We supply small servos to a large maker of ready-to-fly model helicopters, and next year's price talks are close. They want a digital tail servo for their small electric machines, 100,000 a year. All-in factory cost has to be under 4.50 dollars, lead included, or we lose the socket. The tail is corrected all the time, in small fast reversals, so quickness matters more than brute force.

It must do 60 degrees in 0.05 s from rest at 4.8 V with no load, anywhere within 60 degrees of centre, with 180 degrees between hard stops. In steady work it pushes 2.6 N on a rod 10 mm from the output axis, and it should reach at least 7 N before it stalls. Supply is 4.8 to 6 V from the receiver, with pulses of 1 to 2 ms at up to 333 a second. Keep it under 8.5 g without the lead. It flies in dust and damp air up to 40 °C, never in water.

The mount exists already: a 23.5 by 12 mm opening with a 6 mm wide slot for the lead at the output's end, and two 1.7 mm screws 28 mm apart. The output axis is on the centre line, 8.25 mm from the nearer screw. There is 18.5 mm of room below the mounting face and, without the arm, 12 mm above it. Their arms have a 25-tooth, 4 mm socket and a 1.6 mm self-tapping screw, and the blade sits 1 mm above the end of the hub. People lean on the screwdriver, so allow 50 N straight down the output. The plug goes on the usual three-pin receiver header at 2.54 mm, supply in the middle.

The designer's answer:

**What the tail asks of the motor**

Working force is 2.6 N at 10 mm, so 26 mN m; stall must reach 70 mN m. Both have to come with speed, and the motor's own rotor is what I mostly accelerate at each reversal. An iron-cored motor carries its iron round with it. A brushless one needs three half-bridges and a way to sense its rotor, which the 4.50 dollars does not invite. I take a coreless brushed motor, 8 mm across and 12 mm long over its nose, bought with a brass pinion already pressed on.

Its coil has few turns of thick wire: the constant is 1.3 mN m per ampere and the circuit has 4.5 ohm, 4.2 of them in the motor. With a quarter more turns of thinner wire those would be 1.62 and 6.8, and a motor at 70 °C would stall the output at 6.1 N, short of the 7 asked for. At 4.8 V the stall torque is 1.3 × (4.8/4.5 − 0.037) = 1.34 mN m, and the free speed is (4.8 − 0.17)/0.0013 = 3,560 rad/s, or 34,000 rpm. The coil, about 0.35 g at 3.25 mm radius, has 3.7 × 10⁻⁹ kg m², so the start costs about 0.01 s (inertia × resistance / constant²).

That brackets the ratio. At 70 °C the motor still gives 1.05 mN m. With 78% assumed for the train, 70 mN m needs at least 70/(1.05 × 0.78) = 86. Sixty degrees in the remaining 0.04 s allows at most 3,560/26.2 = 136. I settle on 91.5.

**Fitting the row into 23.5 by 12**

I make the case 23 × 11.5 mm, with walls of about 1 mm. Laying the motor flat would save depth, but from its back to its shaft's tip it is 13.7 mm, and with an 8 mm position sensor beside it that makes 21.7 mm. The opening less two walls leaves 21.5. Stacking them instead still needs a crown gear. So the motor stands upright at one end, the output stands at the other, and a fixed pin stands between them. All three axes are parallel and every mesh is a spur mesh.

No wheel can be wider than about 9.4 mm inside. At module 0.3, 11:29 gives 2.64 and a 9.15 mm wheel, so I use that pair for the last two meshes. A single mesh ahead of them would have to give 13.2:1, and from a 9-tooth pinion at module 0.2 that is a wheel of about 24 mm. Two meshes do it: 9:44 at module 0.2 and 13:35 at module 0.25. The compound gears alternate between the centre pin and the output axis, 6 mm apart, with the motor 5.3 mm further on.

**Teeth, and what they are made of**

At 6 V the output stalls at 120 mN m with a cool motor. On the output wheel's 4.35 mm pitch radius that is 28 N. Over a 2.4 mm face at module 0.3, with a form factor of 0.45, the roots see about 85 MPa. Acetal at some 65 MPa is not enough there. Glass-filled nylon, about 110 MPa damp and 180 dry, is, for a stall. The first gear runs fastest and carries least, about 56 MPa at the roots of its pinion, so it is acetal. Heat lowers acetal's 65, so it must survive a 6 V stall at 40 °C or become nylon too. Hobbed metal gears would be stronger, but at 100,000 a year moulded ones suit the price far better.

Moulding such teeth asks for care. Bores run with 0.03 mm of play and each mesh has 0.03 mm of backlash, so the moulds must be good to 0.02 mm. Three pin gates feed each wheel evenly and tear off in wells 0.25 mm deep, so that no stub rubs on what lies below.

**One deck for all three shafts**

Mesh distances are worst when they cross a seam. The middle case therefore has a 1 mm deck that seats the motor's nose, the pin and the sensor's neck in one piece. The pin is 1.2 mm ground steel, only 0.005 mm tight so as not to overstress the polycarbonate, and its top is steadied in the top case.

For position I choose a potentiometer over a magnet and sensor chip. Its 1.4 mm steel shaft does three jobs: it reports the angle, carries the second gear as an idler, and supports the output from below. Above, the output runs in a moulded acetal bush in the tower's roof. A ball bearing would have less play, but costs more.

**The screwdriver**

Fifty newtons must not reach the potentiometer. The push goes from the output gear's hub through the second gear to a raised seat on the deck, about 7.8 mm², so 6.4 MPa. The output can sink 0.1 mm before it lands; the wiper floats 0.2 mm each way. From the deck the force hangs on the case screws. The two nearest the output take 79% of it, about 20 N each, on 2.2 mm of full thread in the top case: 20/(π × 1 × 2.2) = 2.9 MPa. A pull on the output goes into the bush's flange.

The hard stops are a lug on the output gear and two blocks under the tower's roof. They overlap by 0.85 × 1.3 mm. At 6 V stall the force is 120/3.87 = 31 N, which gives about 28 MPa; a blow at speed has still to be worked out.

**Case, board and lead**

Three polycarbonate mouldings split at 3.6 and 15.8 mm above the base, so that motor and potentiometer go in from below and gears from above. Draft is 0.5 degrees. Four 1 × 18 mm thread-forming screws go up through the lower two into the top case. The ears are part of the top case.

The board lies flat under the motor with its components facing down, in 1.2 mm of room, and 0.4 mm of air separates it from the motor. It has a controller, a 3.3 V regulator and an H-bridge of 5 A transistors. The hardest moment is a reversal at full speed on 6 V: (6 + 5.8)/4.5 = 2.6 A, within the plug's 3 A. Five inner wires, 22 mm long, fold up inside, so the board can be soldered beside the case. The three-wire lead leaves through a rubber grommet that the cover squeezes.

The controller's software has real duties: slow down over the last 25 degrees before a stop, cut the current to a quarter after a second of stall, and spare the motor above 70 °C. It doesn't switch off there, because a tail that goes dead in flight can spin the helicopter into someone: it holds the average current to what the steady 2.6 N takes from a hot motor, 0.34 A, with short peaks left for the reversals, and goes on steering. Whether the motor bears that for a whole flight in 40 °C air has to be tested.

**Putting it together**

Pin into deck; motor and potentiometer from below, on crush ribs with a dab of glue; gears one, two and three from above. The output gear is pressed onto the potentiometer's shaft with an anvil under the shaft's tail. The top case follows with its bush already in. Then grommet, board, cover, four screws, labels. Taking out the screws opens the cover to the board. Gears can be replaced once the top case is off, though the output gear is a press fit.

**Check against the brief**

- Speed: to be tested. 0.027 s at running speed plus 0.01 s for the start is 0.037 s to pass the 60 degree mark; friction in the gears and braking to a halt come on top, and have 0.013 s between them. The slow zones begin 65 degrees from centre, outside the range asked for.
- Travel: met, 180 degrees between stops.
- Force: to be tested. The stall force comes to 9.6 N at 4.8 V with a cool motor and the assumed 78%, and it falls as the motor warms. At 70 °C copper resists a fifth more, which makes the circuit 5.34 ohm, and the magnet is some 6% weaker: 0.94 × 1.3 × (4.8/5.34 − 0.037) × 91.5 × 0.78 = 75 mN m, or 7.5 N. Above about 85 °C in the winding it would drop under 7 N, so the test must take the winding's own temperature. At the steady 2.6 N the motor draws 0.32 A cool and 0.34 A hot, and heats by 0.4 to 0.6 W, in air of up to 40 °C.
- Constant reversals: life not shown. The steady 2.6 N puts 18 MPa on the output's teeth; their fatigue has to be worked out, and brushes and potentiometer track tested for wear.
- Supply and pulses: 4.8 to 6 V suits the 6 V motor, and the currents stay within the ratings; 333 pulses a second is to be tested with the software.
- Mass: the design figure is 7.5 g, and adding up the pieces gives about 7.7 g without lead and plug. Under 8.5 g either way; to be weighed.
- Mount: met by size, with the lead's way in still to be settled. Over the labels the case is 23.1 × 11.6 mm; 16.5 of 18.5 mm lies below the mounting face and, without the arm, 10.5 of 12 mm above. The lead's grommet is 5 mm wide in the 6 mm slot, but it stands out 3.7 mm beyond the case, under the nearer screw, and has to get past the mount there. The screw's hole leaves the slot at most 14 − 0.85 − 11.75 = 1.4 mm deep, so the grommet must be shortened or fold past. Holes are 2 mm at 28 mm pitch, and the axis is 8.25 mm from the nearer one.
- Arm: spline (25 teeth, 4 mm) and screw pilot (1.3 mm) are met by size. The pip over the centre pin rises 0.3 mm above the arm's landing face, so the arm's raised blade clears it by 0.7 mm; a flat arm would not.
- Push of 50 N: met at the seat (6.4 of polycarbonate's 60 MPa) and, before preload, at the screw threads (2.9 of some 35 in shear). Preload and the deck's bending round the sensor's neck have to be worked out; the whole stack is to be tested.
- Plug: met, with three sockets at 2.54 mm and supply in the middle.
- Dust and damp: to be tested. Lips and grommet keep out coarse dust, but nothing seals the seams or the output.
- Cost: not costed; quotes must show it under 4.50 dollars. Moulded gears, the plain bush, the brushed motor and the potentiometer serve it.

Three weak spots stay open. There is no slip clutch, so a crash can strip teeth; the buyer has yet to be asked if that will do. Free play at the output is perhaps 1.9 degrees with dry nylon, to be measured; if the tail hunts, the bush's bore must be closer. And the gear moulds must hold 0.02 mm, or some trains will bind; first mouldings must prove it.

design.py (build123d, millimetres) builds the pieces and their assembly, and ends with product, the parts list, where each made piece names the folder of its shop programs. Its other words: bodies: what moves as one, the first standing still; joins: how the copies of a body hold; joints: a tree, each at 0 in the pose drawn; stops: copies that meet at the end of a range; couples: gears, screws, belts and cables; cables: drawn only; order: each copy with the way it comes from, and how far; show: about six seconds of the product at work; yearly: how many are made in a year; spec: the ratings, loads, sizes and flows of such a product; drives: what moves each axis; tools: tool points with their payload.

FILE: design.py
"""Sub-micro digital tail servo, 7.5 g: coreless motor, four spur meshes, potentiometer and board in a three-part case."""

import math

from build123d import *


# Case, of smoke polycarbonate. Its three pieces share one origin, the middle of the base.
LENGTH, WIDTH, CORNER_R = 23, 11.5, 1.3
WALL, DRAFT = 1, 0.5  # the least wall that polycarbonate fills
EDGE_R, ROOT_R = 0.4, 0.25
LOW_SEAM, HIGH_SEAM, SHOULDER, TOWER_TOP = 3.6, 15.8, 20.5, 24
DECK_UNDER, SHOULDER_UNDER, ROOF_UNDER = HIGH_SEAM - WALL, SHOULDER - WALL, TOWER_TOP - WALL
PLAY = 0.05  # a side at lips, on the diameter between crush ribs, and at each thrust face of the gears
MIDDLE_WALL = WALL + PLAY  # at the lower seam, flush with the tongues inside
SEAT_PLAY = 0.02  # on the diameter, at the seats and sleeves that set the distances between the shafts
END_PLAY = 0.1  # over the board and the centre pin
CRUSH = 0.05  # a side, on the small ribs that make a moulded seat tight
LEAD_IN, BORE_CHAMFER = 0.3, 0.12

# The three shafts
OUTPUT_X = 5.75
CENTRES = 6
MOTOR_CENTRES = 5.3
PIN_X = OUTPUT_X - CENTRES
MOTOR_X = PIN_X - MOTOR_CENTRES
TRAVEL = 90  # to each side of centre

# Ears and tower
EAR_Z, EAR_T, EAR_SPAN, EAR_ROOT_W, EAR_TIP_W, EAR_R = 16.5, 1, 32, 8.8, 7.6, 1.2
MOUNT_PITCH, MOUNT_HOLE_D = 28, 2  # for two 1.7 mm mounting screws
TOWER_D = 11.4
LOBE_D = 6.4
PIP_D, PIP_H = 2.1, 0.6
COLLAR_D, COLLAR_H = 6.4, 0.1
MARK_DEPTH = 0.05
SHOULDER_MARK_D, SHOULDER_MARK_AT = 2.4, (-8.8, 2.9)
LOBE_MARK_D, LOBE_MARK_AT = 1.8, (-3.2, 3.7)
EAR_MARK_D, EAR_MARK_Y = 1.8, 2.5
TOWER_MARK_D, TOWER_MARK_X = 1.4, 1.75
PANEL_X = -5  # the shoulder steps down by MARK_DEPTH from here to the motor's end

# Case screws: thread-forming, 1 x 18
SCREW_D, SCREW_L, SCREW_HEAD_D, SCREW_HEAD_H = 1, 18, 1.9, 0.8
SCREW_TIP_D, SCREW_POINT_L, SCREW_CROSS = 0.2, 0.8, (1.1, 0.25, 0.5)
SCREW_INSET = 1.6
SCREW_X, SCREW_Y = LENGTH / 2 - SCREW_INSET, WIDTH / 2 - SCREW_INSET
SCREW_PLACES = [(sx * SCREW_X, sy * SCREW_Y) for sx in (-1, 1) for sy in (-1, 1)]
HEAD_SEAT_Z, HEAD_ROOM_R = 0.9, 1.1
SCREW_HOLE_D, PILOT_D, PILOT_DEPTH = 1.15, 0.85, 3.6  # the pilot is 0.85 d, as polycarbonate wants
COLUMN_R, BOSS_R, BOARD_SEAT_R = 1.5, 1.4, 2.1

# Ribs, lips and deck
RIB_T, TONGUE_Y, SEAT_RIB_Y = 1, 3.85, 4.15  # thickness, and inner faces at the lower seam
END_RIB_X = SCREW_X - COLUMN_R - PLAY - RIB_T / 2
TONGUE_RIBS = [(x, TONGUE_Y) for x in (-END_RIB_X, PIN_X, END_RIB_X)]
SEAT_RIBS = [(x, SEAT_RIB_Y) for x in (MOTOR_X, OUTPUT_X)]
COVER_RIBS = [(x, TONGUE_Y) for x in (PIN_X, OUTPUT_X)]
GRIP_R, GRIP_L = 0.4, 3  # crush ribs on the seat ribs, which grip motor and potentiometer
LIP_H = 0.8
WEB_DEPTH = 4  # cross web between motor and potentiometer
PIN_D, PIN_L, PIN_PRESS = 1.2, 10, 0.005  # ISO 2338, ground to 0/-0.005; as light a press as polycarbonate bears for good, and shut in at both ends
PIN_BOSS_D, PIN_BOSS_DEPTH = 2.5, 2.3
PIN_SEAT_TOP = TOWER_TOP + PIP_H - WALL
PIN_TOP = PIN_SEAT_TOP - END_PLAY
THRUST_SEAT_D, THRUST_SEAT_ANGLE = 4.6, 250  # under the second gear, open toward the first wheel

# Motor: coreless 0812, 12 long over its nose, bought with its pinion pressed on the plain ground shaft
MOTOR_D, MOTOR_L, MOTOR_CAN_T = 8, 11.4, 0.4
MOTOR_CAP_D, MOTOR_CAP_L = 7.6, 1.6
MAGNET_D, MAGNET_L = 5.8, 7.6
COIL_D, COIL_T, COIL_L, COIL_TOP = 6.9, 0.4, 8.3, 0.8
MOTOR_NOSE_D, MOTOR_NOSE_L = 3.2, 0.6
MOTOR_SHAFT_D, MOTOR_SHAFT_L, MOTOR_SHAFT_OUT = 0.8, 13, 2.3
PINION_L, PINION_PRESS = 1.5, 0.01
MOTOR_TAB, MOTOR_TAB_X, MOTOR_TAB_Y, MOTOR_TAB_Z = (1.5, 0.8, 0.2), 4.2, 1.8, 1.2
VOLTS, MOST_VOLTS = 4.8, 6
MOTOR_OHMS, BRIDGE_OHMS, IDLE_AMPS = 4.2, 0.3, 0.037  # BRIDGE_OHMS: two transistors, tracks, lead and plug
MOTOR_CONSTANT, TRAIN_EFFICIENCY = 0.0013, 0.78  # N m per A; four meshes
MOTOR_STALL, MOST_STALL = (MOTOR_CONSTANT * (volts / (MOTOR_OHMS + BRIDGE_OHMS) - IDLE_AMPS) for volts in (VOLTS, MOST_VOLTS))  # 1.3 and 1.7 mN m
MOTOR_SPEED = math.degrees((VOLTS - IDLE_AMPS * (MOTOR_OHMS + BRIDGE_OHMS)) / MOTOR_CONSTANT)  # 34,000 rpm

# Potentiometer: 5 kilohm, round, with its own flatted shaft, whose tail shows at the back
POT_D, POT_H = 8, 3.6
POT_NECK_D, POT_NECK_L = 2.6, 1.9
POT_PEG_D, POT_PEG_R, POT_PEG_H = 1, 3, 0.7
POT_LUG_T, POT_LUG_W, POT_LUG_L, POT_LUG_X, POT_LUG_PITCH = 0.25, 0.8, 1.4, 2.8, 1.6
POT_SHAFT_D, POT_SHAFT_FLAT, POT_SHAFT_L, POT_SHAFT_TOP = 1.4, 1.05, 11, 22
WIPER_D, WIPER_T = 6.2, 1.4
WIPER_FLOAT = 0.2  # each way on its sprung fingers: twice what the output gear can move

# Gear train, from the motor on: (module, teeth, profile shift, pressure angle, tips cut back by)
# Teeth, bores and the distances between the shafts need precision moulds, good to 0.02. The grease is a silicone, which polycarbonate bears.
BACKLASH = 0.015  # comes off each tooth
MOTOR_PINION, WHEEL_1 = (0.2, 9, 0.4, 20, 0.02), (0.2, 44, -0.4, 20, 0)
PINION_1, WHEEL_2 = (0.25, 13, 0.35, 20, 0), (0.25, 35, -0.35, 20, 0)
PINION_2, WHEEL_3 = (0.3, 11, 0.25, 25, 0.01), (0.3, 29, -0.25, 25, 0)
PINION_3, OUTPUT_WHEEL = PINION_2, WHEEL_3
MESHES = [wheel[1] / pinion[1] for pinion, wheel in ((MOTOR_PINION, WHEEL_1), (PINION_1, WHEEL_2), (PINION_2, WHEEL_3), (PINION_3, OUTPUT_WHEEL))]
RATIO = math.prod(MESHES)  # 91.5
FACE_1, FACE_2, FACE_3, OUTPUT_FACE = 0.8, 0.8, 1.1, 2.4
DECK_GAP, WHEEL_GAP = 0.2, 0.25
GEAR_1_Z = HIGH_SEAM + DECK_GAP
GEAR_2_Z = GEAR_1_Z + FACE_1 + WHEEL_GAP
GEAR_3_Z = GEAR_2_Z + FACE_2 + WHEEL_GAP
OUTPUT_Z = GEAR_3_Z + FACE_3 + WHEEL_GAP
GEAR_3_TOP = 22.6
BORE_PLAY = 0.03
PINION_Z = DECK_UNDER + MOTOR_SHAFT_OUT - PINION_L
GATES, GATE_R, GATE_D = 3, 3.2, 0.5  # pin gates under each wheel
WELL_D, WELL_DEPTH = 1.1, 0.25  # they tear off in wells, clear of the wheel below

# Output gear and its bush. A push on the spline goes through hub and second gear into the deck, a pull into the bush's flange.
SPLINE_D, SPLINE_ROOT_D, SPLINE_TEETH, SPLINE_TOP = 4, 3.6, 25, 27
SPLINE_LAND, SPLINE_FOOT = 0.3, 0.85  # a tooth's width at tip and root, in pitches
JOURNAL_D, JOURNAL_PROUD = 4.2, 0.2  # the arm lands on the journal's end, this far above the bush
ARM_SCREW_PILOT_D, ARM_SCREW_DEPTH = 1.3, 3.8  # for a 1.6 mm arm screw
HUB_D, RIM_BORE_D, WHEEL_WEB = 3, 5.8, 1
CRUSH_RIB_R, CRUSH_RIB_ANGLE = 0.2, 130  # two ribs in the D bore, this far round from the flat
LUG_INNER_R, LUG_ANGLE, STOP_ANGLE = 3.2, 30, 25
LUG_H = 1  # of lug and stops, which overlap by 0.85
BUSH_D, BUSH_PROUD = 5.7, 0.1
BUSH_FLANGE_D, BUSH_FLANGE_T, BUSH_PLAY = 6.2, 1, 0.1  # the play is as moulded: the bore closes in its seat, and the nylon journal swells
BUSH_RIBS, BUSH_RIB_ANGLE, BUSH_CRUSH = 6, 8, 0.04  # crush ribs, and what they lose a side
GATE_FLAT_X = 2.95  # a flat on the flange carries the gate's stub; it faces the centre pin, where the lug never comes

# Board, parts facing down
BOARD_L, BOARD_W, BOARD_T, BOARD_Z = 20.5, 9, 0.8, 2.2
BOARD_TOP = BOARD_Z + BOARD_T
LEAD_HOLE_D, WIRE_HOLE_D, PAD_PITCH = 0.7, 0.5, 1.6
LEAD_HOLES = [(6, k * PAD_PITCH) for k in (-1, 0, 1)]  # signal, supply, ground
POT_HOLES = [(3.4, k * PAD_PITCH) for k in (-1, 0, 1)]  # ground, wiper, 3.3 V
MOTOR_HOLES = [(1.4, k * MOTOR_TAB_Y) for k in (-1, 1)]

# Lead, grommet and plug
WIRE_D, INNER_WIRE_D = 1.1, 0.5
GROMMET_W, GROMMET_H, GROMMET_NECK_W, GROMMET_TIP_X = 5, 2.3, 4.5, 15.2
GROMMET_FLANGE = (0.7, 5, 3.1)  # thick, wide, high
NOTCH_H = 2.1  # the cover squeezes the grommet's neck onto the wires
LEAD_Z = LOW_SEAM + NOTCH_H / 2
PLUG_L, PLUG_W, PLUG_H, PLUG_PITCH = 14, 7.9, 2.6, 2.54  # JR servo plug
PLUG_KEY, PLUG_MOUTH, PLUG_WINDOW_L, PLUG_WINDOW_W = 0.6, 0.9, 3, 1.2
CONTACT_L, CONTACT_W, CRIMP_L, SOCKET_L, SOCKET_W = 11, 1.6, 3, 6, 0.65
PLUG_AT, PLUG_HEADING = (23, 31, PLUG_H / 2), 35

# Labels, blank
LABEL_T, LABEL_R = 0.1, 0.5
SIDE_LABEL, SIDE_LABEL_Z = (12.2, 8), 10.8
END_LABEL, END_LABEL_Z = (6.2, 6.2), 10.1

UP = (Align.CENTER, Align.CENTER, Align.MIN)
DOWN = (Align.CENTER, Align.CENTER, Align.MAX)
ALONG = (Align.MIN, Align.CENTER, Align.CENTER)


def lean(height):
    """What a wall loses to its draft over that height."""
    return height * math.tan(math.radians(DRAFT))


LOW_INSET = lean(HIGH_SEAM - LOW_SEAM)
END_WALL_X = LENGTH / 2 - LOW_INSET  # outside of the end wall at the lower seam


def plan(z, inset=0):
    """The case's outline at height z, drawn in by inset."""
    with BuildSketch(Plane.XY.offset(z)) as outline:
        RectangleRounded(LENGTH - 2 * inset, WIDTH - 2 * inset, max(CORNER_R - inset, EDGE_R))
    return outline.sketch


def corner_blocks(radius):
    """Four blocks that reach from outside the corners to radius round each screw."""
    reach = 2 * SCREW_INSET
    with BuildSketch() as blocks:
        with GridLocations(2 * (SCREW_X + reach), 2 * (SCREW_Y + reach), 2, 2):
            RectangleRounded(2 * (reach + radius), 2 * (reach + radius), radius)
    return blocks.sketch


def room(mouth, end, inset, radius, ribs=(), floor_r=ROOT_R):
    """The drafted inside of the case from height mouth to end, between its screw columns and ribs."""
    grow = lean(abs(end - mouth))
    with BuildPart() as inside:
        with BuildSketch(Plane.XY.offset(mouth)):
            Rectangle(LENGTH - 2 * inset, WIDTH - 2 * inset)
        extrude(amount=end - mouth, taper=DRAFT)
        if floor_r:
            fillet(level_edges(inside, end), floor_r)
        with BuildSketch(Plane.XY.offset(end)):
            add(corner_blocks(radius + grow))
        extrude(amount=mouth - end, taper=DRAFT, mode=Mode.SUBTRACT)
        for x, y in ribs:
            with BuildSketch(Plane.XY.offset(end)), Locations((x, y + WALL), (x, -y - WALL)):
                Rectangle(RIB_T + 2 * grow, 2 * (WALL + grow))
            extrude(amount=mouth - end, taper=DRAFT, mode=Mode.SUBTRACT)
    return inside.part


def sector(z, x, inner, outer, start, angle):
    """Part of a ring about (x, 0) at height z, from start through angle."""
    with BuildSketch(Plane(origin=(x, 0, z))) as outline:
        with BuildLine():
            inside = CenterArc((0, 0), inner, start, angle)
            outside = CenterArc((0, 0), outer, start, angle)
            Line(inside @ 0, outside @ 0)
            Line(inside @ 1, outside @ 1)
        make_face()
    return outline.sketch


def polar(radius, angle):
    return radius * math.cos(angle), radius * math.sin(angle)


def tip_d(gear):
    module, teeth, shift, _, cut = gear
    return module * (teeth + 2 + 2 * shift) - 2 * cut


def gear_outline(gear, z=0):
    """Involute teeth with round roots at height z, with a tooth on +X."""
    module, teeth, shift, angle, cut = gear
    alpha, pitch = math.radians(angle), 2 * math.pi / teeth
    base, tip = module * teeth / 2 * math.cos(alpha), tip_d(gear) / 2
    root, working = tip + cut - 2.25 * module, tip + cut - 1.95 * module
    foot = max(base, working)
    middle = (foot + tip) / 2

    def half(radius):
        roll = math.acos(min(base / radius, 1))
        return (math.pi / 2 + 2 * shift * math.tan(alpha) - BACKLASH / module) / teeth + math.tan(alpha) - alpha - math.tan(roll) + roll

    with BuildLine() as tooth:
        for side in (-1, 1):
            ThreePointArc([polar(r, side * half(r)) for r in (foot, middle, tip)])
            if working < foot:
                Line(polar(working, side * half(foot)), polar(foot, side * half(foot)))
        ThreePointArc([polar(tip, side * half(tip)) for side in (-1, 0, 1)])
        ThreePointArc(polar(working, half(foot)), polar(root, pitch / 2), polar(working, pitch - half(foot)))
    with BuildSketch(Plane.XY.offset(z)) as outline:
        make_face([edge.rotate(Axis.Z, math.degrees(k * pitch)) for k in range(teeth) for edge in tooth.edges()])
    return outline.sketch


def rims(part, diameter, z):
    """The round edges of that diameter at height z."""
    return part.edges().filter_by(GeomType.CIRCLE).filter_by(lambda e: abs(2 * e.radius - diameter) < 0.02 and abs(e.arc_center.Z - z) < 0.001)


def level_edges(part, z):
    return part.edges().filter_by_position(Axis.Z, z - 0.001, z + 0.001).filter_by(Plane.XY)


def drum(x, diameter, z, top, edge_r=0):
    """A drafted round tower, lobe or room about (x, 0)."""
    with BuildPart() as body:
        with BuildSketch(Plane(origin=(x, 0, z))):
            Circle(diameter / 2)
        extrude(amount=top - z, taper=DRAFT)
        if edge_r:
            fillet(level_edges(body, top), edge_r)
    return body.part


def lobe(x, diameter):
    """A lobe of the tower, blended into the shoulder and trimmed flush with the case's sides."""
    with BuildPart() as body:
        add(drum(x, diameter, SHOULDER_UNDER, TOWER_TOP, EDGE_R))
        with Locations((x, 0, SHOULDER)):
            Cylinder(diameter / 2 + ROOT_R, WALL, align=DOWN)
        fillet(rims(body, diameter - 2 * lean(WALL), SHOULDER), ROOT_R)
        extrude(plan(EAR_Z), amount=TOWER_TOP + PIP_H - EAR_Z, taper=DRAFT, mode=Mode.INTERSECT)
    return body.part


def make_top_case():
    with BuildPart() as case:
        # Body, widest at the ears' underside, where the mould parts
        extrude(plan(EAR_Z), amount=SHOULDER - EAR_Z, taper=DRAFT)
        fillet(level_edges(case, SHOULDER), EDGE_R)
        extrude(plan(HIGH_SEAM), amount=EAR_Z - HIGH_SEAM)
        with Locations((PANEL_X, 0, SHOULDER - MARK_DEPTH)):
            Box(LENGTH, 2 * WIDTH, WALL, align=(Align.MAX, Align.CENTER, Align.MIN), mode=Mode.SUBTRACT)

        # Ears, blended into the end walls
        with BuildSketch(Plane.XY.offset(EAR_Z)) as outline:
            root = LENGTH / 2 - WALL / 2
            Polygon((root, -EAR_ROOT_W / 2), (EAR_SPAN / 2, -EAR_TIP_W / 2), (EAR_SPAN / 2, EAR_TIP_W / 2), (root, EAR_ROOT_W / 2), align=None)
            fillet(outline.vertices().group_by(Axis.X)[-1], EAR_R)
        ear = extrude(amount=EAR_T, mode=Mode.PRIVATE)
        with PolarLocations(0, 2):
            add(ear.fillet(EDGE_R / 2, level_edges(ear, EAR_Z + EAR_T)))
        with BuildSketch(Plane.XZ):
            blend_x = LENGTH / 2 - lean(2 * EAR_T) + ROOT_R
            with Locations((0, EAR_Z + EAR_T + ROOT_R)):
                Rectangle(2 * blend_x, ROOT_R, align=(Align.CENTER, Align.MAX))
                with GridLocations(2 * blend_x, 0, 2, 1):
                    Circle(ROOT_R, mode=Mode.SUBTRACT)
        extrude(amount=EAR_ROOT_W / 2 - EDGE_R, both=True)
        with Locations(Plane.XY.offset(EAR_Z)), GridLocations(MOUNT_PITCH, 0, 2, 1):
            Cylinder(MOUNT_HOLE_D / 2, EAR_T, align=UP, mode=Mode.SUBTRACT)
        chamfer(rims(case, MOUNT_HOLE_D, EAR_Z + EAR_T), BORE_CHAMFER)

        # Tower over the output wheel, lobe over the last pinion, pip over the pin, collar round the bush
        add(lobe(OUTPUT_X, TOWER_D))
        add(lobe(PIN_X, LOBE_D))
        with BuildSketch(Plane.XZ):
            with BuildLine():
                axis = Polyline((PIN_X + PIP_D / 2, TOWER_TOP), (PIN_X, TOWER_TOP), (PIN_X, TOWER_TOP + PIP_H))
                TangentArc(axis @ 1, axis @ 0, tangent=(1, 0))
            make_face()
        revolve(axis=Axis((PIN_X, 0, 0), (0, 0, 1)))
        add(drum(OUTPUT_X, COLLAR_D, TOWER_TOP, TOWER_TOP + COLLAR_H, COLLAR_H / 2))

        # Gear room, and the rooms in tower and lobe
        add(room(HIGH_SEAM, SHOULDER_UNDER - MARK_DEPTH, WALL, BOSS_R), mode=Mode.SUBTRACT)
        add(drum(OUTPUT_X, TOWER_D - 2 * WALL + 2 * lean(SHOULDER_UNDER - HIGH_SEAM), HIGH_SEAM, ROOF_UNDER), mode=Mode.SUBTRACT)
        add(drum(PIN_X, LOBE_D - 2 * WALL, SHOULDER_UNDER - MARK_DEPTH, ROOF_UNDER), mode=Mode.SUBTRACT)

        # Two stops, tied to roof and wall, for the output gear's lug
        for start in (TRAVEL + LUG_ANGLE / 2, -TRAVEL - LUG_ANGLE / 2 - STOP_ANGLE):
            extrude(sector(ROOF_UNDER - LUG_H, OUTPUT_X, LUG_INNER_R, (TOWER_D - WALL) / 2, start, STOP_ANGLE), amount=LUG_H, dir=(0, 0, 1))

        # Seats of the pin and the bush
        boss_z = GEAR_3_TOP + PLAY
        with Locations((PIN_X, 0, boss_z)):
            Cylinder(PIN_BOSS_D / 2, ROOF_UNDER - boss_z, align=UP)
            Cylinder((PIN_D + SEAT_PLAY) / 2, PIN_SEAT_TOP - boss_z, align=UP, mode=Mode.SUBTRACT)
        chamfer(rims(case, PIN_D + SEAT_PLAY, boss_z), LEAD_IN / 2)
        with Locations((OUTPUT_X, 0, ROOF_UNDER)):
            Cylinder((BUSH_D + PLAY) / 2, WALL + COLLAR_H, align=UP, mode=Mode.SUBTRACT)
        chamfer(rims(case, BUSH_D + PLAY, ROOF_UNDER), BORE_CHAMFER)

        # Pilot holes of the case screws
        with Locations(Plane.XY.offset(HIGH_SEAM)), Locations(SCREW_PLACES):
            Cylinder(PILOT_D / 2, PILOT_DEPTH, align=UP, mode=Mode.SUBTRACT)
        chamfer(rims(case, PILOT_D, HIGH_SEAM), BORE_CHAMFER)

        # Round tool marks on shoulder, ears and tower
        for diameter, (x, y), z in ((SHOULDER_MARK_D, SHOULDER_MARK_AT, SHOULDER - MARK_DEPTH), (LOBE_MARK_D, LOBE_MARK_AT, SHOULDER)):
            with Locations((x, y, z), (x, -y, z)):
                Cylinder(diameter / 2, MARK_DEPTH, align=DOWN, mode=Mode.SUBTRACT)
        with Locations(Plane.XY.offset(EAR_Z)), GridLocations(MOUNT_PITCH, 2 * EAR_MARK_Y, 2, 2):
            Cylinder(EAR_MARK_D / 2, MARK_DEPTH, align=UP, mode=Mode.SUBTRACT)
        with Locations((TOWER_MARK_X, 0, TOWER_TOP)):
            Cylinder(TOWER_MARK_D / 2, MARK_DEPTH, align=DOWN, mode=Mode.SUBTRACT)
    return case.part


def make_middle_case():
    with BuildPart() as case:
        # Walls, screw columns and ribs under the gear deck
        extrude(plan(HIGH_SEAM), amount=LOW_SEAM - HIGH_SEAM, taper=DRAFT)
        add(room(LOW_SEAM, DECK_UNDER, LOW_INSET + MIDDLE_WALL, COLUMN_R + 2 * PLAY, TONGUE_RIBS + SEAT_RIBS), mode=Mode.SUBTRACT)

        # Six ribs go on as tongues, which locate the cover and keep the board on its seats
        outer_y = WIDTH / 2 - LOW_INSET - MIDDLE_WALL
        with BuildSketch(Plane.XY.offset(LOW_SEAM)):
            for x, y in TONGUE_RIBS:
                with Locations((x, 0)), GridLocations(0, outer_y + y, 1, 2):
                    Rectangle(RIB_T, outer_y - y)
        extrude(amount=BOARD_TOP + END_PLAY - LOW_SEAM, taper=4 * DRAFT)

        # Cross web with the pin's boss, and a thrust pad for gear 1
        with BuildSketch(Plane.XY.offset(DECK_UNDER)):
            with Locations((PIN_X, 0)):
                Rectangle(RIB_T, WIDTH - 2 * WALL)
        extrude(amount=-WEB_DEPTH, taper=DRAFT)
        with Locations((PIN_X, 0, DECK_UNDER)):
            Cone(PIN_BOSS_D / 2 - lean(PIN_BOSS_DEPTH), PIN_BOSS_D / 2, PIN_BOSS_DEPTH, align=DOWN)
        add(drum(PIN_X, PIN_BOSS_D, HIGH_SEAM, GEAR_1_Z - PLAY))
        with Locations((PIN_X, 0, PIN_TOP)):
            Cylinder((PIN_D - PIN_PRESS) / 2, PIN_L, align=DOWN, mode=Mode.SUBTRACT)
        with Locations((PIN_X, 0, GEAR_1_Z - PLAY)):
            Cone(PIN_D / 2 - LEAD_IN / 2, PIN_D / 2 + LEAD_IN / 2, LEAD_IN, align=DOWN, mode=Mode.SUBTRACT)

        # Lips that locate the top case between its screw bosses
        with BuildSketch(Plane.XY.offset(HIGH_SEAM)):
            with GridLocations(LENGTH - 2 * (WALL + PLAY) - RIB_T, 0, 2, 1):
                Rectangle(RIB_T, 2 * (SCREW_Y - BOSS_R - PLAY))
        extrude(amount=LIP_H, taper=DRAFT)
        chamfer(level_edges(case, HIGH_SEAM + LIP_H), LEAD_IN / 2)

        # Thrust seat of the second gear and the output, which stands higher than the potentiometer's neck
        seat = sector(HIGH_SEAM, OUTPUT_X, (POT_NECK_D + SEAT_PLAY) / 2, THRUST_SEAT_D / 2, -THRUST_SEAT_ANGLE / 2, THRUST_SEAT_ANGLE)
        extrude(seat, amount=GEAR_2_Z - PLAY - HIGH_SEAM, dir=(0, 0, 1))

        # Seats of the motor's nose and of the potentiometer's neck and peg
        for x, diameter in ((MOTOR_X, MOTOR_NOSE_D + SEAT_PLAY), (OUTPUT_X, POT_NECK_D + SEAT_PLAY), (OUTPUT_X + POT_PEG_R, POT_PEG_D + PLAY)):
            with Locations((x, 0, DECK_UNDER)):
                Cylinder(diameter / 2, WALL, align=UP, mode=Mode.SUBTRACT)
            chamfer(rims(case, diameter, DECK_UNDER), LEAD_IN / 2)

        # Crush ribs with a lead-in make both pockets tight
        for x, diameter in ((MOTOR_X, MOTOR_D), (OUTPUT_X, POT_D)):
            with Locations((x, 0, DECK_UNDER - GRIP_L)), GridLocations(0, diameter + 2 * (GRIP_R - CRUSH), 1, 2):
                Cylinder(GRIP_R, GRIP_L, align=UP)
                Cone(GRIP_R / 2, GRIP_R, 2 * LEAD_IN, align=DOWN)

        # Screw holes, drafted from both ends, and the grommet's notch
        half = (HIGH_SEAM - LOW_SEAM) / 2
        with Locations(Plane.XY.offset(LOW_SEAM + half)), Locations(SCREW_PLACES):
            Cone(SCREW_HOLE_D / 2, SCREW_HOLE_D / 2 - lean(half), half, align=DOWN, mode=Mode.SUBTRACT)
            Cone(SCREW_HOLE_D / 2 - lean(half), SCREW_HOLE_D / 2, half, align=UP, mode=Mode.SUBTRACT)
        chamfer(rims(case, SCREW_HOLE_D, LOW_SEAM), BORE_CHAMFER)
        with Locations((END_WALL_X, 0, LOW_SEAM)):
            Box(4 * WALL, GROMMET_NECK_W, NOTCH_H, align=UP, mode=Mode.SUBTRACT)
    return case.part


def make_bottom_cover():
    floor_inset = LOW_INSET + WALL + lean(LOW_SEAM - BOARD_Z)
    with BuildPart() as cover:
        extrude(plan(LOW_SEAM, LOW_INSET), amount=-LOW_SEAM, taper=DRAFT)
        fillet(level_edges(cover, 0), EDGE_R)

        # Room for the board; below it, seats at the corners and ribs at the sides carry the board
        add(room(LOW_SEAM, BOARD_Z, LOW_INSET + WALL, COLUMN_R, floor_r=0), mode=Mode.SUBTRACT)
        add(room(BOARD_Z, WALL, floor_inset, BOARD_SEAT_R, COVER_RIBS), mode=Mode.SUBTRACT)

        # Open corners for the screw heads
        extrude(corner_blocks(HEAD_ROOM_R), amount=HEAD_SEAT_Z, taper=DRAFT, mode=Mode.SUBTRACT)
        with Locations(SCREW_PLACES):
            Cylinder(SCREW_HOLE_D / 2, LOW_SEAM, align=UP, mode=Mode.SUBTRACT)
    return cover.part


def gate_wells():
    """The wells of a wheel's pin gates, the first on -X."""
    with BuildPart() as wells:
        with PolarLocations(GATE_R, GATES, 180):
            Cone(WELL_D / 2, WELL_D / 2 - WELL_DEPTH / 2, WELL_DEPTH, align=UP)
    return wells.part


def compound_gear(wheel, face, pinion, height, shaft_d):
    """A wheel with its pinion on top, free on a steel shaft."""
    with BuildPart() as gear:
        extrude(gear_outline(wheel), amount=face)
        extrude(gear_outline(pinion, face), amount=height - face)
        Cylinder((shaft_d + BORE_PLAY) / 2, height, align=UP, mode=Mode.SUBTRACT)
        chamfer(rims(gear, shaft_d + BORE_PLAY, 0), LEAD_IN / 2)
        add(gate_wells(), mode=Mode.SUBTRACT)
    return gear.part


def make_gear_1():
    return compound_gear(WHEEL_1, FACE_1, PINION_1, GEAR_3_Z - PLAY - GEAR_1_Z, PIN_D)


def make_gear_2():
    return compound_gear(WHEEL_2, FACE_2, PINION_2, OUTPUT_Z - PLAY - GEAR_2_Z, POT_SHAFT_D)


def make_gear_3():
    return compound_gear(WHEEL_3, FACE_3, PINION_3, GEAR_3_TOP - GEAR_3_Z, PIN_D)


def make_output_gear():
    spline_z, top = TOWER_TOP + BUSH_PROUD + JOURNAL_PROUD - OUTPUT_Z, SPLINE_TOP - OUTPUT_Z
    lug_r = tip_d(OUTPUT_WHEEL) / 2 - BORE_PLAY
    with BuildPart() as gear:
        # Wheel, cored from below
        extrude(gear_outline(OUTPUT_WHEEL), amount=OUTPUT_FACE)
        with BuildSketch(Plane.XZ) as hollow:
            depth, slope = OUTPUT_FACE - WHEEL_WEB, 4 * lean(OUTPUT_FACE - WHEEL_WEB)
            Polygon((HUB_D / 2, 0), (RIM_BORE_D / 2, 0), (RIM_BORE_D / 2 - slope, depth), (HUB_D / 2 + slope, depth), align=None)
            fillet(hollow.vertices().group_by(Axis.Y)[-1], EDGE_R)
        revolve(axis=Axis.Z, mode=Mode.SUBTRACT)
        add(gate_wells(), mode=Mode.SUBTRACT)

        # Stop lug, standing on teeth that never come into mesh; thrust shoulder and journal
        extrude(sector(0, 0, LUG_INNER_R + PLAY, lug_r, -LUG_ANGLE / 2, LUG_ANGLE), amount=OUTPUT_FACE, dir=(0, 0, 1))
        extrude(sector(OUTPUT_FACE, 0, LUG_INNER_R, lug_r, -LUG_ANGLE / 2, LUG_ANGLE), amount=LUG_H, dir=(0, 0, 1))
        with Locations((0, 0, OUTPUT_FACE)):
            Cylinder(BUSH_D / 2, ROOF_UNDER - BUSH_FLANGE_T - PLAY - OUTPUT_Z - OUTPUT_FACE, align=UP)
            Cylinder(JOURNAL_D / 2, spline_z - OUTPUT_FACE, align=UP)
        chamfer(rims(gear, JOURNAL_D, spline_z), (JOURNAL_D - SPLINE_D) / 3)

        # Spline for the servo arm, with a lead-in at its tip
        with BuildSketch(Plane.XY.offset(spline_z)):
            pitch = 2 * math.pi / SPLINE_TEETH
            tooth = ((SPLINE_ROOT_D, -SPLINE_FOOT), (SPLINE_D, -SPLINE_LAND), (SPLINE_D, SPLINE_LAND), (SPLINE_ROOT_D, SPLINE_FOOT))
            Polygon(*[polar(d / 2, (k + part / 2) * pitch) for k in range(SPLINE_TEETH) for d, part in tooth], align=None)
        extrude(amount=top - spline_z)
        with BuildSketch(Plane.XZ):
            Polygon((SPLINE_D / 2 - LEAD_IN, top), (SPLINE_D / 2 + LEAD_IN, top - 2 * LEAD_IN), (SPLINE_D / 2 + LEAD_IN, top), align=None)
        revolve(axis=Axis.Z, mode=Mode.SUBTRACT)

        # Pilot hole of the arm screw above; D bore below, whose two ribs press the shaft onto the flat and whose floor stops on the shaft's tip
        with Locations((0, 0, top)):
            Cylinder(ARM_SCREW_PILOT_D / 2, ARM_SCREW_DEPTH, align=DOWN, mode=Mode.SUBTRACT)
        chamfer(rims(gear, ARM_SCREW_PILOT_D, top), LEAD_IN / 2)
        with BuildSketch():
            Circle((POT_SHAFT_D + PLAY) / 2)
            with Locations([polar(POT_SHAFT_D / 2 - CRUSH + CRUSH_RIB_R, math.radians(side * CRUSH_RIB_ANGLE)) for side in (-1, 1)]):
                Circle(CRUSH_RIB_R, mode=Mode.SUBTRACT)
            with Locations((POT_SHAFT_FLAT - POT_SHAFT_D / 2, 0)):
                Rectangle(POT_SHAFT_D, POT_SHAFT_D, align=(Align.MIN, Align.CENTER), mode=Mode.SUBTRACT)
        extrude(amount=POT_SHAFT_TOP - OUTPUT_Z, mode=Mode.SUBTRACT)
        Cone(POT_SHAFT_D / 2 + LEAD_IN / 2, POT_SHAFT_D / 2 - LEAD_IN / 2, LEAD_IN, align=UP, mode=Mode.SUBTRACT)
    return gear.part


def make_output_bush():
    height = BUSH_FLANGE_T + WALL + BUSH_PROUD
    with BuildPart() as bush:
        Cylinder(BUSH_FLANGE_D / 2, BUSH_FLANGE_T, align=UP)
        Cylinder(BUSH_D / 2, height, align=UP)
        Cylinder((JOURNAL_D + BUSH_PLAY) / 2, height, align=UP, mode=Mode.SUBTRACT)
        chamfer(rims(bush, BUSH_D, height) + rims(bush, JOURNAL_D + BUSH_PLAY, 0), LEAD_IN / 2)
        with BuildSketch(), PolarLocations(0, BUSH_RIBS):
            add(sector(0, 0, BUSH_D / 2 - CRUSH, (BUSH_D + PLAY) / 2 + BUSH_CRUSH, -BUSH_RIB_ANGLE / 2, BUSH_RIB_ANGLE))
        extrude(amount=height - LEAD_IN, dir=(0, 0, 1))
        with Locations((GATE_FLAT_X, 0, 0)):
            Box(WALL, BUSH_FLANGE_D, BUSH_FLANGE_T, align=(Align.MIN, Align.CENTER, Align.MIN), mode=Mode.SUBTRACT)
    return bush.part


def make_motor_pinion():
    with BuildPart() as pinion:
        extrude(gear_outline(MOTOR_PINION), amount=PINION_L)
        Cylinder((MOTOR_SHAFT_D - PINION_PRESS) / 2, PINION_L, align=UP, mode=Mode.SUBTRACT)
        chamfer(rims(pinion, MOTOR_SHAFT_D - PINION_PRESS, 0), PLAY)
    return pinion.part


def make_motor():
    """Can, nose, inner magnet and brush cap with two solder tabs; the origin is the middle of the front face."""
    with BuildPart() as motor:
        Cylinder(MOTOR_D / 2, MOTOR_L - MOTOR_CAP_L, align=DOWN)
        chamfer(rims(motor, MOTOR_D, 0), LEAD_IN)
        Cylinder(MOTOR_CAP_D / 2, MOTOR_L, align=DOWN)
        Cylinder(MOTOR_NOSE_D / 2, MOTOR_NOSE_L, align=UP)
        chamfer(rims(motor, MOTOR_NOSE_D, MOTOR_NOSE_L), BORE_CHAMFER)
        with Locations([(MOTOR_TAB_X, side * MOTOR_TAB_Y, MOTOR_TAB_Z - MOTOR_L) for side in (-1, 1)]):
            Box(*MOTOR_TAB, align=(Align.MAX, Align.CENTER, Align.CENTER))
        with Locations((0, 0, -MOTOR_CAN_T)):
            Cylinder(MOTOR_D / 2 - MOTOR_CAN_T, MOTOR_L - MOTOR_CAP_L - 2 * MOTOR_CAN_T, align=DOWN, mode=Mode.SUBTRACT)
            Cylinder(MAGNET_D / 2, MAGNET_L, align=DOWN)
        with Locations((0, 0, MOTOR_SHAFT_OUT)):
            Cylinder((MOTOR_SHAFT_D + SEAT_PLAY) / 2, MOTOR_SHAFT_L + PLAY, align=DOWN, mode=Mode.SUBTRACT)
    return motor.part


def make_motor_rotor():
    """The shaft, and the cup-shaped coil that turns between magnet and can."""
    with BuildPart() as rotor:
        with Locations((0, 0, -COIL_TOP)):
            Cylinder(COIL_D / 2, COIL_L, align=DOWN)
            Cylinder(COIL_D / 2 - COIL_T, COIL_L - 2 * COIL_T, align=DOWN, mode=Mode.SUBTRACT)
        with Locations((0, 0, MOTOR_SHAFT_OUT)):
            Cylinder(MOTOR_SHAFT_D / 2, MOTOR_SHAFT_L, align=DOWN)
        chamfer(rims(rotor, MOTOR_SHAFT_D, MOTOR_SHAFT_OUT), BORE_CHAMFER)
    return rotor.part


def make_potentiometer():
    """Body with neck, locating peg and three lugs; the origin is the middle of the face under the deck."""
    with BuildPart() as pot:
        Cylinder(POT_D / 2, POT_H, align=DOWN)
        Cylinder(POT_NECK_D / 2, POT_NECK_L, align=UP)
        with Locations((POT_PEG_R, 0)):
            Cylinder(POT_PEG_D / 2, POT_PEG_H, align=UP)
        chamfer(rims(pot, POT_D, 0), LEAD_IN)
        chamfer(rims(pot, POT_NECK_D, POT_NECK_L) + rims(pot, POT_PEG_D, POT_PEG_H), BORE_CHAMFER)
        with Locations((POT_LUG_X, 0, -POT_H)), GridLocations(0, POT_LUG_PITCH, 1, 3):
            Box(POT_LUG_T, POT_LUG_W, POT_LUG_L, align=DOWN)
        with Locations((0, 0, -POT_H / 2)):
            Cylinder(WIPER_D / 2 + LEAD_IN, WIPER_T + 2 * WIPER_FLOAT, mode=Mode.SUBTRACT)
        with Locations((0, 0, POT_SHAFT_TOP - DECK_UNDER)):
            Cylinder((POT_SHAFT_D + SEAT_PLAY) / 2, POT_SHAFT_L, align=DOWN, mode=Mode.SUBTRACT)
    return pot.part


def make_potentiometer_shaft():
    """The flatted shaft, with the disc that carries the wiper."""
    flat_z, top = OUTPUT_Z - DECK_UNDER, POT_SHAFT_TOP - DECK_UNDER
    with BuildPart() as shaft:
        with Locations((0, 0, top)):
            Cylinder(POT_SHAFT_D / 2, POT_SHAFT_L, align=DOWN)
        with Locations((0, 0, -POT_H / 2)):
            Cylinder(WIPER_D / 2, WIPER_T)
        chamfer(rims(shaft, POT_SHAFT_D, top), BORE_CHAMFER)
        with Locations((POT_SHAFT_FLAT - POT_SHAFT_D / 2, 0, flat_z)):
            Box(POT_SHAFT_D, POT_SHAFT_D, top - flat_z, align=(Align.MIN, Align.CENTER, Align.MIN), mode=Mode.SUBTRACT)
    return shaft.part


def make_centre_pin():
    with BuildPart() as pin:
        Cylinder(PIN_D / 2, PIN_L, align=UP)
        chamfer(pin.edges().filter_by(GeomType.CIRCLE), BORE_CHAMFER)
    return pin.part


def make_case_screw():
    with BuildPart() as screw:
        with BuildSketch(Plane.XZ) as profile:
            Polygon((0, -SCREW_L), (SCREW_TIP_D / 2, -SCREW_L), (SCREW_D / 2, SCREW_POINT_L - SCREW_L), (SCREW_D / 2, 0), (SCREW_HEAD_D / 2, 0), (SCREW_HEAD_D / 2, SCREW_HEAD_H), (0, SCREW_HEAD_H), align=None)
            fillet(profile.vertices().group_by(Axis.Y)[-1].sort_by(Axis.X)[-1], EDGE_R)
        revolve(axis=Axis.Z)
        with Locations((0, 0, SCREW_HEAD_H)), PolarLocations(0, 2, angular_range=180):
            Box(*SCREW_CROSS, align=DOWN, mode=Mode.SUBTRACT)
    return screw.part


def make_board():
    """The bare board; its parts stand on +Z, which faces the cover."""
    with BuildPart() as board:
        with BuildSketch():
            Rectangle(BOARD_L, BOARD_W)
            add(corner_blocks(COLUMN_R + 2 * PLAY), mode=Mode.SUBTRACT)
            with Locations(LEAD_HOLES):
                Circle(LEAD_HOLE_D / 2, mode=Mode.SUBTRACT)
            with Locations(POT_HOLES + MOTOR_HOLES):
                Circle(WIRE_HOLE_D / 2, mode=Mode.SUBTRACT)
        extrude(amount=BOARD_T)
    return board.part


def make_grommet():
    """Along X from the outside of the end wall, about the lead's middle."""
    flange_t, flange_w, flange_h = GROMMET_FLANGE
    with BuildPart() as grommet:
        with BuildSketch(Plane.YZ):
            RectangleRounded(GROMMET_W, GROMMET_H, 2 * EDGE_R)
        extrude(amount=GROMMET_TIP_X - END_WALL_X)
        fillet(grommet.faces().sort_by(Axis.X)[-1].edges(), LEAD_IN)
        with BuildSketch(Plane.YZ):
            Rectangle(GROMMET_NECK_W, GROMMET_H)
        extrude(amount=-MIDDLE_WALL)
        with BuildSketch(Plane.YZ.offset(-MIDDLE_WALL)):
            RectangleRounded(flange_w, flange_h, EDGE_R)
        extrude(amount=-flange_t)
        with BuildSketch(Plane.YZ):
            SlotOverall(3 * WIRE_D, WIRE_D)
        extrude(amount=GROMMET_TIP_X, both=True, mode=Mode.SUBTRACT)
    return grommet.part


def make_plug_housing():
    """Along X from the lead's end, with two keying chamfers and a latch window for each contact."""
    with BuildPart() as plug:
        with BuildSketch(Plane.YZ) as section:
            Rectangle(PLUG_W, PLUG_H)
            chamfer(section.vertices().group_by(Axis.Y)[-1], PLUG_KEY)
        extrude(amount=PLUG_L)
        with GridLocations(0, PLUG_PITCH, 1, 3):
            Box(PLUG_L - WALL, CONTACT_W, CONTACT_W, align=ALONG, mode=Mode.SUBTRACT)
            Box(PLUG_L, PLUG_MOUTH, PLUG_MOUTH, align=ALONG, mode=Mode.SUBTRACT)
        with Locations((PLUG_L - WALL - CONTACT_L / 2, 0, 0)), GridLocations(0, PLUG_PITCH, 1, 3):
            Box(PLUG_WINDOW_L, PLUG_WINDOW_W, PLUG_H, align=UP, mode=Mode.SUBTRACT)
    return plug.part


def make_plug_contact():
    """Crimp barrel, latch and socket for a 0.64 mm square pin, along X."""
    with BuildPart() as contact:
        Box(CONTACT_L, CONTACT_W, CONTACT_W, align=ALONG)
        with BuildSketch(Plane.XZ):
            back = (CONTACT_L - PLUG_WINDOW_L) / 2
            Polygon((back, CONTACT_W / 2), (CONTACT_L / 2, CONTACT_W / 2), (back, CONTACT_W / 2 + LEAD_IN), align=None)
        extrude(amount=PLUG_WINDOW_W / 2 - PLAY, both=True)
        with Locations((CONTACT_L - SOCKET_L, 0, 0)):
            Box(SOCKET_L, SOCKET_W, SOCKET_W, align=ALONG, mode=Mode.SUBTRACT)
        with BuildSketch(Plane.YZ):
            Circle(WIRE_D / 2)
        extrude(amount=CRIMP_L, mode=Mode.SUBTRACT)
    return contact.part


def label(size):
    with BuildPart() as film:
        with BuildSketch():
            RectangleRounded(*size, LABEL_R)
        extrude(amount=LABEL_T)
    return film.part


def make_side_label():
    return label(SIDE_LABEL)


def make_end_label():
    return label(END_LABEL)


def on_wall(turn, half_size, z):
    """A place on the middle case's drafted wall at height z: the near side, turned about Z."""
    return Rot(0, 0, turn) * Pos(0, lean(HIGH_SEAM - z) - half_size, z) * Rot(90 + DRAFT, 0, 0)


PLUG = Location(PLUG_AT, (0, 0, PLUG_HEADING))
CONTACTS = [PLUG * Pos(PLUG_L - WALL - CONTACT_L, -k * PLUG_PITCH, 0) for k in (-1, 0, 1)]

# The lead as it lies outside, 150 long: its middle (x, y, z), and the bearing and dip of the line from the signal wire to the ground wire
LEAD_WAY = [
    (19, 0, 4.3, 90, 0), (23.5, 0, 3.8, 90, 4), (30, 0.2, 2.5, 92, 15), (35, 0.8, 1.4, 95, 15), (41, 1.3, 0.7, 98, 6), (48, 2.8, 1.4, 102, 4),
    (55.6, 5, 3.8, 105, 10), (60.7, 6.6, 5.8, 105, 15), (63.3, 7.7, 7.7, 108, 22), (63.4, 9.2, 9.3, 103, 28), (61, 10.4, 9.6, 85, 20),
    (56, 11.2, 9.2, 83, 10), (47, 12, 8.9, 85, 6), (39, 12.4, 8.7, 88, 8), (30.5, 12.4, 8.2, 90, 20), (22, 12.4, 7.2, 90, 12),
    (13, 12.6, 3.8, 87, 0), (3, 13, 1.2, 70, 0), (-0.5, 18, 0.6, -5, 0), (5, 22.5, 0.7, -65, 0),
]


def lead_wire(k):
    """One wire of the lead from its hole in the board to its contact: k = -1 signal, 0 supply, 1 ground."""
    hole_x, hole_y = LEAD_HOLES[k + 1]
    inner_x = END_WALL_X - MIDDLE_WALL - GROMMET_FLANGE[0]
    way = [["case", [hole_x, hole_y, BOARD_TOP], [1, 0, 1.4]], ["case", [inner_x, k * WIRE_D, LEAD_Z], [1, 0, 0]], ["case", [GROMMET_TIP_X, k * WIRE_D, LEAD_Z], [1, 0, 0]]]
    middles = [Vector(GROMMET_TIP_X, 0, LEAD_Z), *(Vector(row[:3]) for row in LEAD_WAY), Vector(PLUG_AT)]
    for before, middle, after, row in zip(middles, middles[1:], middles[2:], LEAD_WAY):
        heading = ((after - middle).normalized() + (middle - before).normalized()).normalized()
        across = Vector(*polar(1, math.radians(row[3])), -math.tan(math.radians(row[4])))
        across = (across - heading * across.dot(heading)).normalized()
        way.append(["case", list(middle + across * k * WIRE_D), list(heading)])
    into_plug = [*polar(1, math.radians(PLUG_HEADING)), 0]
    return way + [["case", list((CONTACTS[k + 1] * Pos(x, 0, 0)).position), into_plug] for x in (-CRIMP_L, CRIMP_L)]


# The inner wires are 22 long, so that the board is soldered beside the case. Their folds: (x, y, z, heading in the XZ plane), the potentiometer's without y
MOTOR_FOLD = [(0.4, 2.8, 6.5, 90), (0.4, 2.8, 8.5, 90), (2, 2.8, 10.1, 0), (4.9, 2.8, 10.1, 0), (6.5, 2.8, 8.5, -90), (6.5, 2.8, 7.4, -90), (4.9, 2.8, 5.8, 180), (3.6, 2.7, 5.8, 180)]
POT_FOLD = [(8.55, 8.6, -90), (6.95, 7, 180), (5.35, 8.6, 90), (3.75, 10.2, 180), (0.7, 10.2, 180), (-0.9, 8.6, -90), (-0.9, 7.4, -90), (0.7, 5.8, 0), (1.8, 5.8, 0), (3.4, 4.2, -90)]


def inner_wire(stations):
    return [["case", [x, y, z], [round(math.cos(math.radians(heading))), 0, round(math.sin(math.radians(heading)))]] for x, y, z, heading in stations]


def motor_wire(hole):
    side = math.copysign(1, hole[1])
    tab = (MOTOR_X + MOTOR_TAB_X, side * MOTOR_TAB_Y, DECK_UNDER - MOTOR_L + MOTOR_TAB_Z, 0)
    return inner_wire([tab, *((x, side * y, z, heading) for x, y, z, heading in MOTOR_FOLD), (*hole, BOARD_TOP, -90)])


def potentiometer_wire(hole):
    lug = (OUTPUT_X + POT_LUG_X, hole[1], DECK_UNDER - POT_H - POT_LUG_L, -90)
    return inner_wire([lug, *((x, hole[1], z, heading) for x, z, heading in POT_FOLD), (*hole, BOARD_TOP, -90)])

if __name__ == "__main__":
    screw, contact = make_case_screw(), make_plug_contact()
    assembly = Compound(children=[
        Location((0, 0, 0)) * make_middle_case(),  # Middle case-1
        Location((0, 0, 0)) * make_top_case(),  # Top case-1
        Location((0, 0, 0)) * make_bottom_cover(),  # Bottom cover-1
        *[Location((x, y, HEAD_SEAT_Z), (180, 0, 0)) * screw for x, y in SCREW_PLACES],  # Case screw
        Location((MOTOR_X, 0, DECK_UNDER)) * make_motor(),  # Motor-1
        Location((MOTOR_X, 0, DECK_UNDER)) * make_motor_rotor(),  # Motor rotor-1
        Location((MOTOR_X, 0, PINION_Z), (0, 0, 180 / MOTOR_PINION[1])) * make_motor_pinion(),  # Motor pinion-1
        Location((PIN_X, 0, PIN_TOP - PIN_L)) * make_centre_pin(),  # Centre pin-1
        Location((PIN_X, 0, GEAR_1_Z)) * make_gear_1(),  # First gear-1
        Location((OUTPUT_X, 0, GEAR_2_Z)) * make_gear_2(),  # Second gear-1
        Location((PIN_X, 0, GEAR_3_Z)) * make_gear_3(),  # Third gear-1
        Location((OUTPUT_X, 0, OUTPUT_Z)) * make_output_gear(),  # Output gear-1
        Location((OUTPUT_X, 0, ROOF_UNDER - BUSH_FLANGE_T), (0, 0, 180)) * make_output_bush(),  # Output bush-1
        Location((OUTPUT_X, 0, DECK_UNDER)) * make_potentiometer(),  # Potentiometer-1
        Location((OUTPUT_X, 0, DECK_UNDER)) * make_potentiometer_shaft(),  # Potentiometer shaft-1
        Location((0, 0, BOARD_TOP), (180, 0, 0)) * make_board(),  # Control board-1
        Location((END_WALL_X, 0, LEAD_Z)) * make_grommet(),  # Grommet-1
        PLUG * make_plug_housing(),  # Plug housing-1
        *[place * contact for place in CONTACTS],  # Plug contact
        on_wall(0, WIDTH / 2, SIDE_LABEL_Z) * make_side_label(),  # Side label-1
        on_wall(-90, LENGTH / 2, END_LABEL_Z) * make_end_label(),  # End label-1
    ])

SMOKE = "#30363a translucent plastic"
MOTOR = "coreless DC motor 0812, 8 x 12 mm, 6 V 1.4 A at stall, 0.8 mm shaft with a 9-tooth module 0.2 brass pinion fitted"
POTENTIOMETER = "servo potentiometer 5 kilohm, 8 mm, 220 degrees, 1.4 mm D shaft"
SERVO_PLUG = "JR plug, 3 sockets at 2.54 mm, 3 A, crimped on a 28 AWG lead"
STALL_TORQUE, MOST_TORQUE = (round(stall * RATIO * TRAIN_EFFICIENCY, 3) for stall in (MOTOR_STALL, MOST_STALL))
ARM, ARM_PUSH = 10, 50  # the pushrod's hole on a servo arm; newtons down the spline while the arm is screwed on
WORK_TORQUE = 0.026  # N m: the steady 2.6 N on that arm
Z, BELOW = [0, 0, 1], [0, 0, -1]

product = {
    "name": "Sub-micro digital tail servo",
    "yearly": 100000,
    "pieces": {
        "Middle case": {"folder": "middle_case", "material": "PC", "finish": SMOKE},
        "Top case": {"folder": "top_case", "material": "PC", "finish": SMOKE},
        "Bottom cover": {"folder": "bottom_cover", "material": "PC", "finish": SMOKE},
        "Case screw": {"bought": "TAPPING 1x18"},
        "Motor": {"bought": MOTOR, "material": "steel", "finish": "nickel", "grams": 2.3},
        "Motor rotor": {"bought": MOTOR, "material": "steel", "finish": "steel", "grams": 0.4},
        "Motor pinion": {"bought": MOTOR, "material": "brass C360", "finish": "brass", "grams": 0.03},
        "Centre pin": {"bought": "ISO2338 1.2x10"},
        "First gear": {"folder": "first_gear", "material": "acetal (POM)", "finish": "white plastic"},
        "Second gear": {"folder": "second_gear", "material": "PA6-GF30", "finish": "white plastic"},
        "Third gear": {"folder": "third_gear", "material": "PA6-GF30", "finish": "white plastic"},
        "Output gear": {"folder": "output_gear", "material": "PA6-GF30", "finish": "white plastic"},
        "Output bush": {"folder": "output_bush", "material": "acetal (POM)", "finish": "black plastic"},
        "Potentiometer": {"bought": POTENTIOMETER, "material": "PBT-GF30", "finish": "black plastic", "grams": 0.4},
        "Potentiometer shaft": {"bought": POTENTIOMETER, "material": "steel", "finish": "steel", "grams": 0.2},
        "Control board": {"folder": "control_board", "material": "FR4", "finish": "green plastic"},
        "Grommet": {"folder": "grommet", "material": "TPE", "finish": "black rubber"},
        "Plug housing": {"bought": SERVO_PLUG, "material": "PA6", "finish": "black plastic", "grams": 0.2},
        "Plug contact": {"bought": SERVO_PLUG, "material": "phosphor bronze", "finish": "gold", "grams": 0.05},
        "Side label": {"folder": "side_label", "material": "PET", "finish": "black plastic"},
        "End label": {"folder": "end_label", "material": "PET", "finish": "white plastic"},
    },
    "bodies": {
        "case": ["Middle case-1"],
        "output": ["Output gear-1", "Potentiometer shaft-1"],
        "third gear": ["Third gear-1"],
        "second gear": ["Second gear-1"],
        "first gear": ["First gear-1"],
        "rotor": ["Motor rotor-1", "Motor pinion-1"],
    },
    "joins": [
        # The motor's maker presses the pinion on. Output gear, bush, motor and potentiometer are pressed on crush ribs; a dab of glue locks the last two.
        ["Motor pinion-1", "Motor rotor-1", "press"],
        ["Centre pin-1", "Middle case-1", "press"],
        ["Output gear-1", "Potentiometer shaft-1", "press"],
        ["Output bush-1", "Top case-1", "press"],
        ["Motor-1", "Middle case-1", "press"],
        ["Potentiometer-1", "Middle case-1", "press"],
        ["Motor-1", "Middle case-1", "glue"],
        ["Potentiometer-1", "Middle case-1", "glue"],
        # The labels are self-adhesive
        ["Side label-1", "Middle case-1", "glue"],
        ["End label-1", "Middle case-1", "glue"],
    ],
    "joints": [
        {"name": "output", "type": "hinge", "on": "case", "moves": "output", "at": [OUTPUT_X, 0, OUTPUT_Z], "axis": Z, "range": [-TRAVEL, TRAVEL]},
        {"name": "third gear", "type": "hinge", "on": "case", "moves": "third gear", "at": [PIN_X, 0, GEAR_3_Z], "axis": Z},
        {"name": "second gear", "type": "hinge", "on": "case", "moves": "second gear", "at": [OUTPUT_X, 0, GEAR_2_Z], "axis": Z},
        {"name": "first gear", "type": "hinge", "on": "case", "moves": "first gear", "at": [PIN_X, 0, GEAR_1_Z], "axis": Z},
        {"name": "rotor", "type": "hinge", "on": "case", "moves": "rotor", "at": [MOTOR_X, 0, DECK_UNDER], "axis": Z},
    ],
    "stops": [{"joint": "output", "at": side * TRAVEL, "between": ["Output gear-1", "Top case-1"]} for side in (-1, 1)],
    "couples": [
        {"follows": "third gear", "drive": "output", "ratio": -MESHES[3], "between": ["Third gear-1", "Output gear-1"]},
        {"follows": "second gear", "drive": "third gear", "ratio": -MESHES[2], "between": ["Second gear-1", "Third gear-1"]},
        {"follows": "first gear", "drive": "second gear", "ratio": -MESHES[1], "between": ["First gear-1", "Second gear-1"]},
        {"follows": "rotor", "drive": "first gear", "ratio": -MESHES[0], "between": ["Motor pinion-1", "First gear-1"]},
    ],
    "drives": [{"joint": "output", "by": ["Motor-1", "Motor rotor-1"], "rated": WORK_TORQUE, "peak": STALL_TORQUE, "speed": round(MOTOR_SPEED / RATIO), "brake": False}],
    # The payload is what the working torque lifts on a 10 mm arm; no arm is fitted, so it stands on the spline
    "tools": [{"on": "Output gear-1", "at": [OUTPUT_X, 0, SPLINE_TOP], "payload_kg": 0.26}],
    # Supply: 4.8 to 6 V from the receiver; red and brown wires of the lead (28 AWG) to J1. 0.32 A at the working torque,
    # 1.3 A at stall, and 2.6 A for some milliseconds when the motor is reversed at full speed on 6 V.
    # 3.3 V, 5 mA: regulator U2 on the board, for controller U1 and the potentiometer's track.
    # Command: pulses of 1 to 2 ms on the orange wire, through J1 and R1 to U1.
    # Motor: H-bridge Q1 to Q4 (5 A, each gate on its own line, each leg interlocked), two wires from the pads of M1 to the brush cap's tabs.
    # Potentiometer: three wires from its lugs to the pads of RV1; the wiper goes past C4 to U1's converter.
    # There is no holding brake and no stop button. U1's program, which is written apart from this design, must chop the low sides only,
    # leave 10 microseconds when it changes a high side, short the motor when the pulses cease (from full speed on 6 V it stops within 25 degrees when cool, about 35 at 70 C),
    # slow down over the last 25 degrees before a stop, cut the current to a quarter after a second of stall,
    # and hold the average current to 0.34 A, with short peaks for reversals, while U1's own temperature indicator, under the motor,
    # is above 70 C. It must go on steering then, never switch off.
    "cables": [
        *[{"d": WIRE_D, "finish": colour, "through": lead_wire(k)} for k, colour in ((-1, "#ff7f14 plastic"), (0, "#dc1420 plastic"), (1, "#24120e plastic"))],
        *[{"d": INNER_WIRE_D, "finish": "yellow plastic", "through": motor_wire(hole)} for hole in MOTOR_HOLES],
        *[{"d": INNER_WIRE_D, "finish": "red plastic", "through": potentiometer_wire(hole)} for hole in POT_HOLES],
    ],
    "order": [
        {"put": ["Middle case-1"]},
        {"put": ["Centre pin-1"], "from": Z, "travel": 10},
        # Motor and potentiometer go in with their wires already soldered on
        {"put": ["Motor-1", "Motor rotor-1", "Motor pinion-1"], "from": BELOW, "travel": 20},
        {"put": ["Potentiometer-1", "Potentiometer shaft-1"], "from": BELOW, "travel": 24},
        {"put": ["First gear-1"], "from": Z, "travel": 12},
        {"put": ["Second gear-1"], "from": Z, "travel": 12},
        {"put": ["Third gear-1"], "from": Z, "travel": 12},
        # An anvil bears on the tail of the potentiometer's shaft while the output gear is pressed home
        {"put": ["Output gear-1"], "from": Z, "travel": 12},
        # The bush is fed by its flat, and pressed in with the flat toward the centre pin's seat
        {"group": "top", "steps": [{"put": ["Top case-1"]}, {"put": ["Output bush-1"], "from": BELOW, "travel": 12}]},
        {"put": ["@top"], "from": Z, "travel": 15},
        # The board is soldered to its eight wires beside the case, then folded in; the lead slides through its grommet until the cover squeezes it
        {"put": ["Grommet-1"], "from": BELOW, "travel": 8},
        {"put": ["Control board-1"], "from": BELOW, "travel": 8},
        {"put": ["Bottom cover-1"], "from": BELOW, "travel": 8},
        {"put": [f"Case screw-{n}" for n in (1, 2, 3, 4)], "from": BELOW, "travel": 22},
        {"put": ["Side label-1"], "from": [0, -1, 0], "travel": 5},
        {"put": ["End label-1"], "from": [-1, 0, 0], "travel": 8},
        {"put": ["Plug housing-1", "Plug contact-1", "Plug contact-2", "Plug contact-3"], "from": Z, "travel": 10},
    ],
    "show": [
        {"move": {"output": 60}, "seconds": 1},
        {"move": {"output": -60}, "seconds": 1.4},
        {"move": {"output": 15}, "seconds": 0.6},
        {"move": {"output": -15}, "seconds": 0.4},
        {"move": {"output": 85}, "seconds": 1},
        {"move": {"output": -85}, "seconds": 1.4},
        {"move": {"output": 0}, "seconds": 0.8},
    ],
    "spec": {
        "grams": 7.5,
        "volts": VOLTS,
        "size": [None, None, SPLINE_TOP],
        "work": [{"drive": "rotor", "by": "motor", "out": "output", "travel": 2 * TRAVEL, "newtons": 1000 * WORK_TORQUE, "rated": round(1000 * MOTOR_STALL, 2)}],
        "loads": [
            {"joint": "output", "newton_metres": MOST_TORQUE},
            {"on": "Output gear-1", "newtons": 1000 * MOST_TORQUE / ARM, "way": [1, 0, 0], "at": [OUTPUT_X, 0, SPLINE_TOP - 1]},
            {"on": "Output gear-1", "newtons": ARM_PUSH, "way": BELOW, "at": [OUTPUT_X, 0, SPLINE_TOP]},
        ],
    },
}
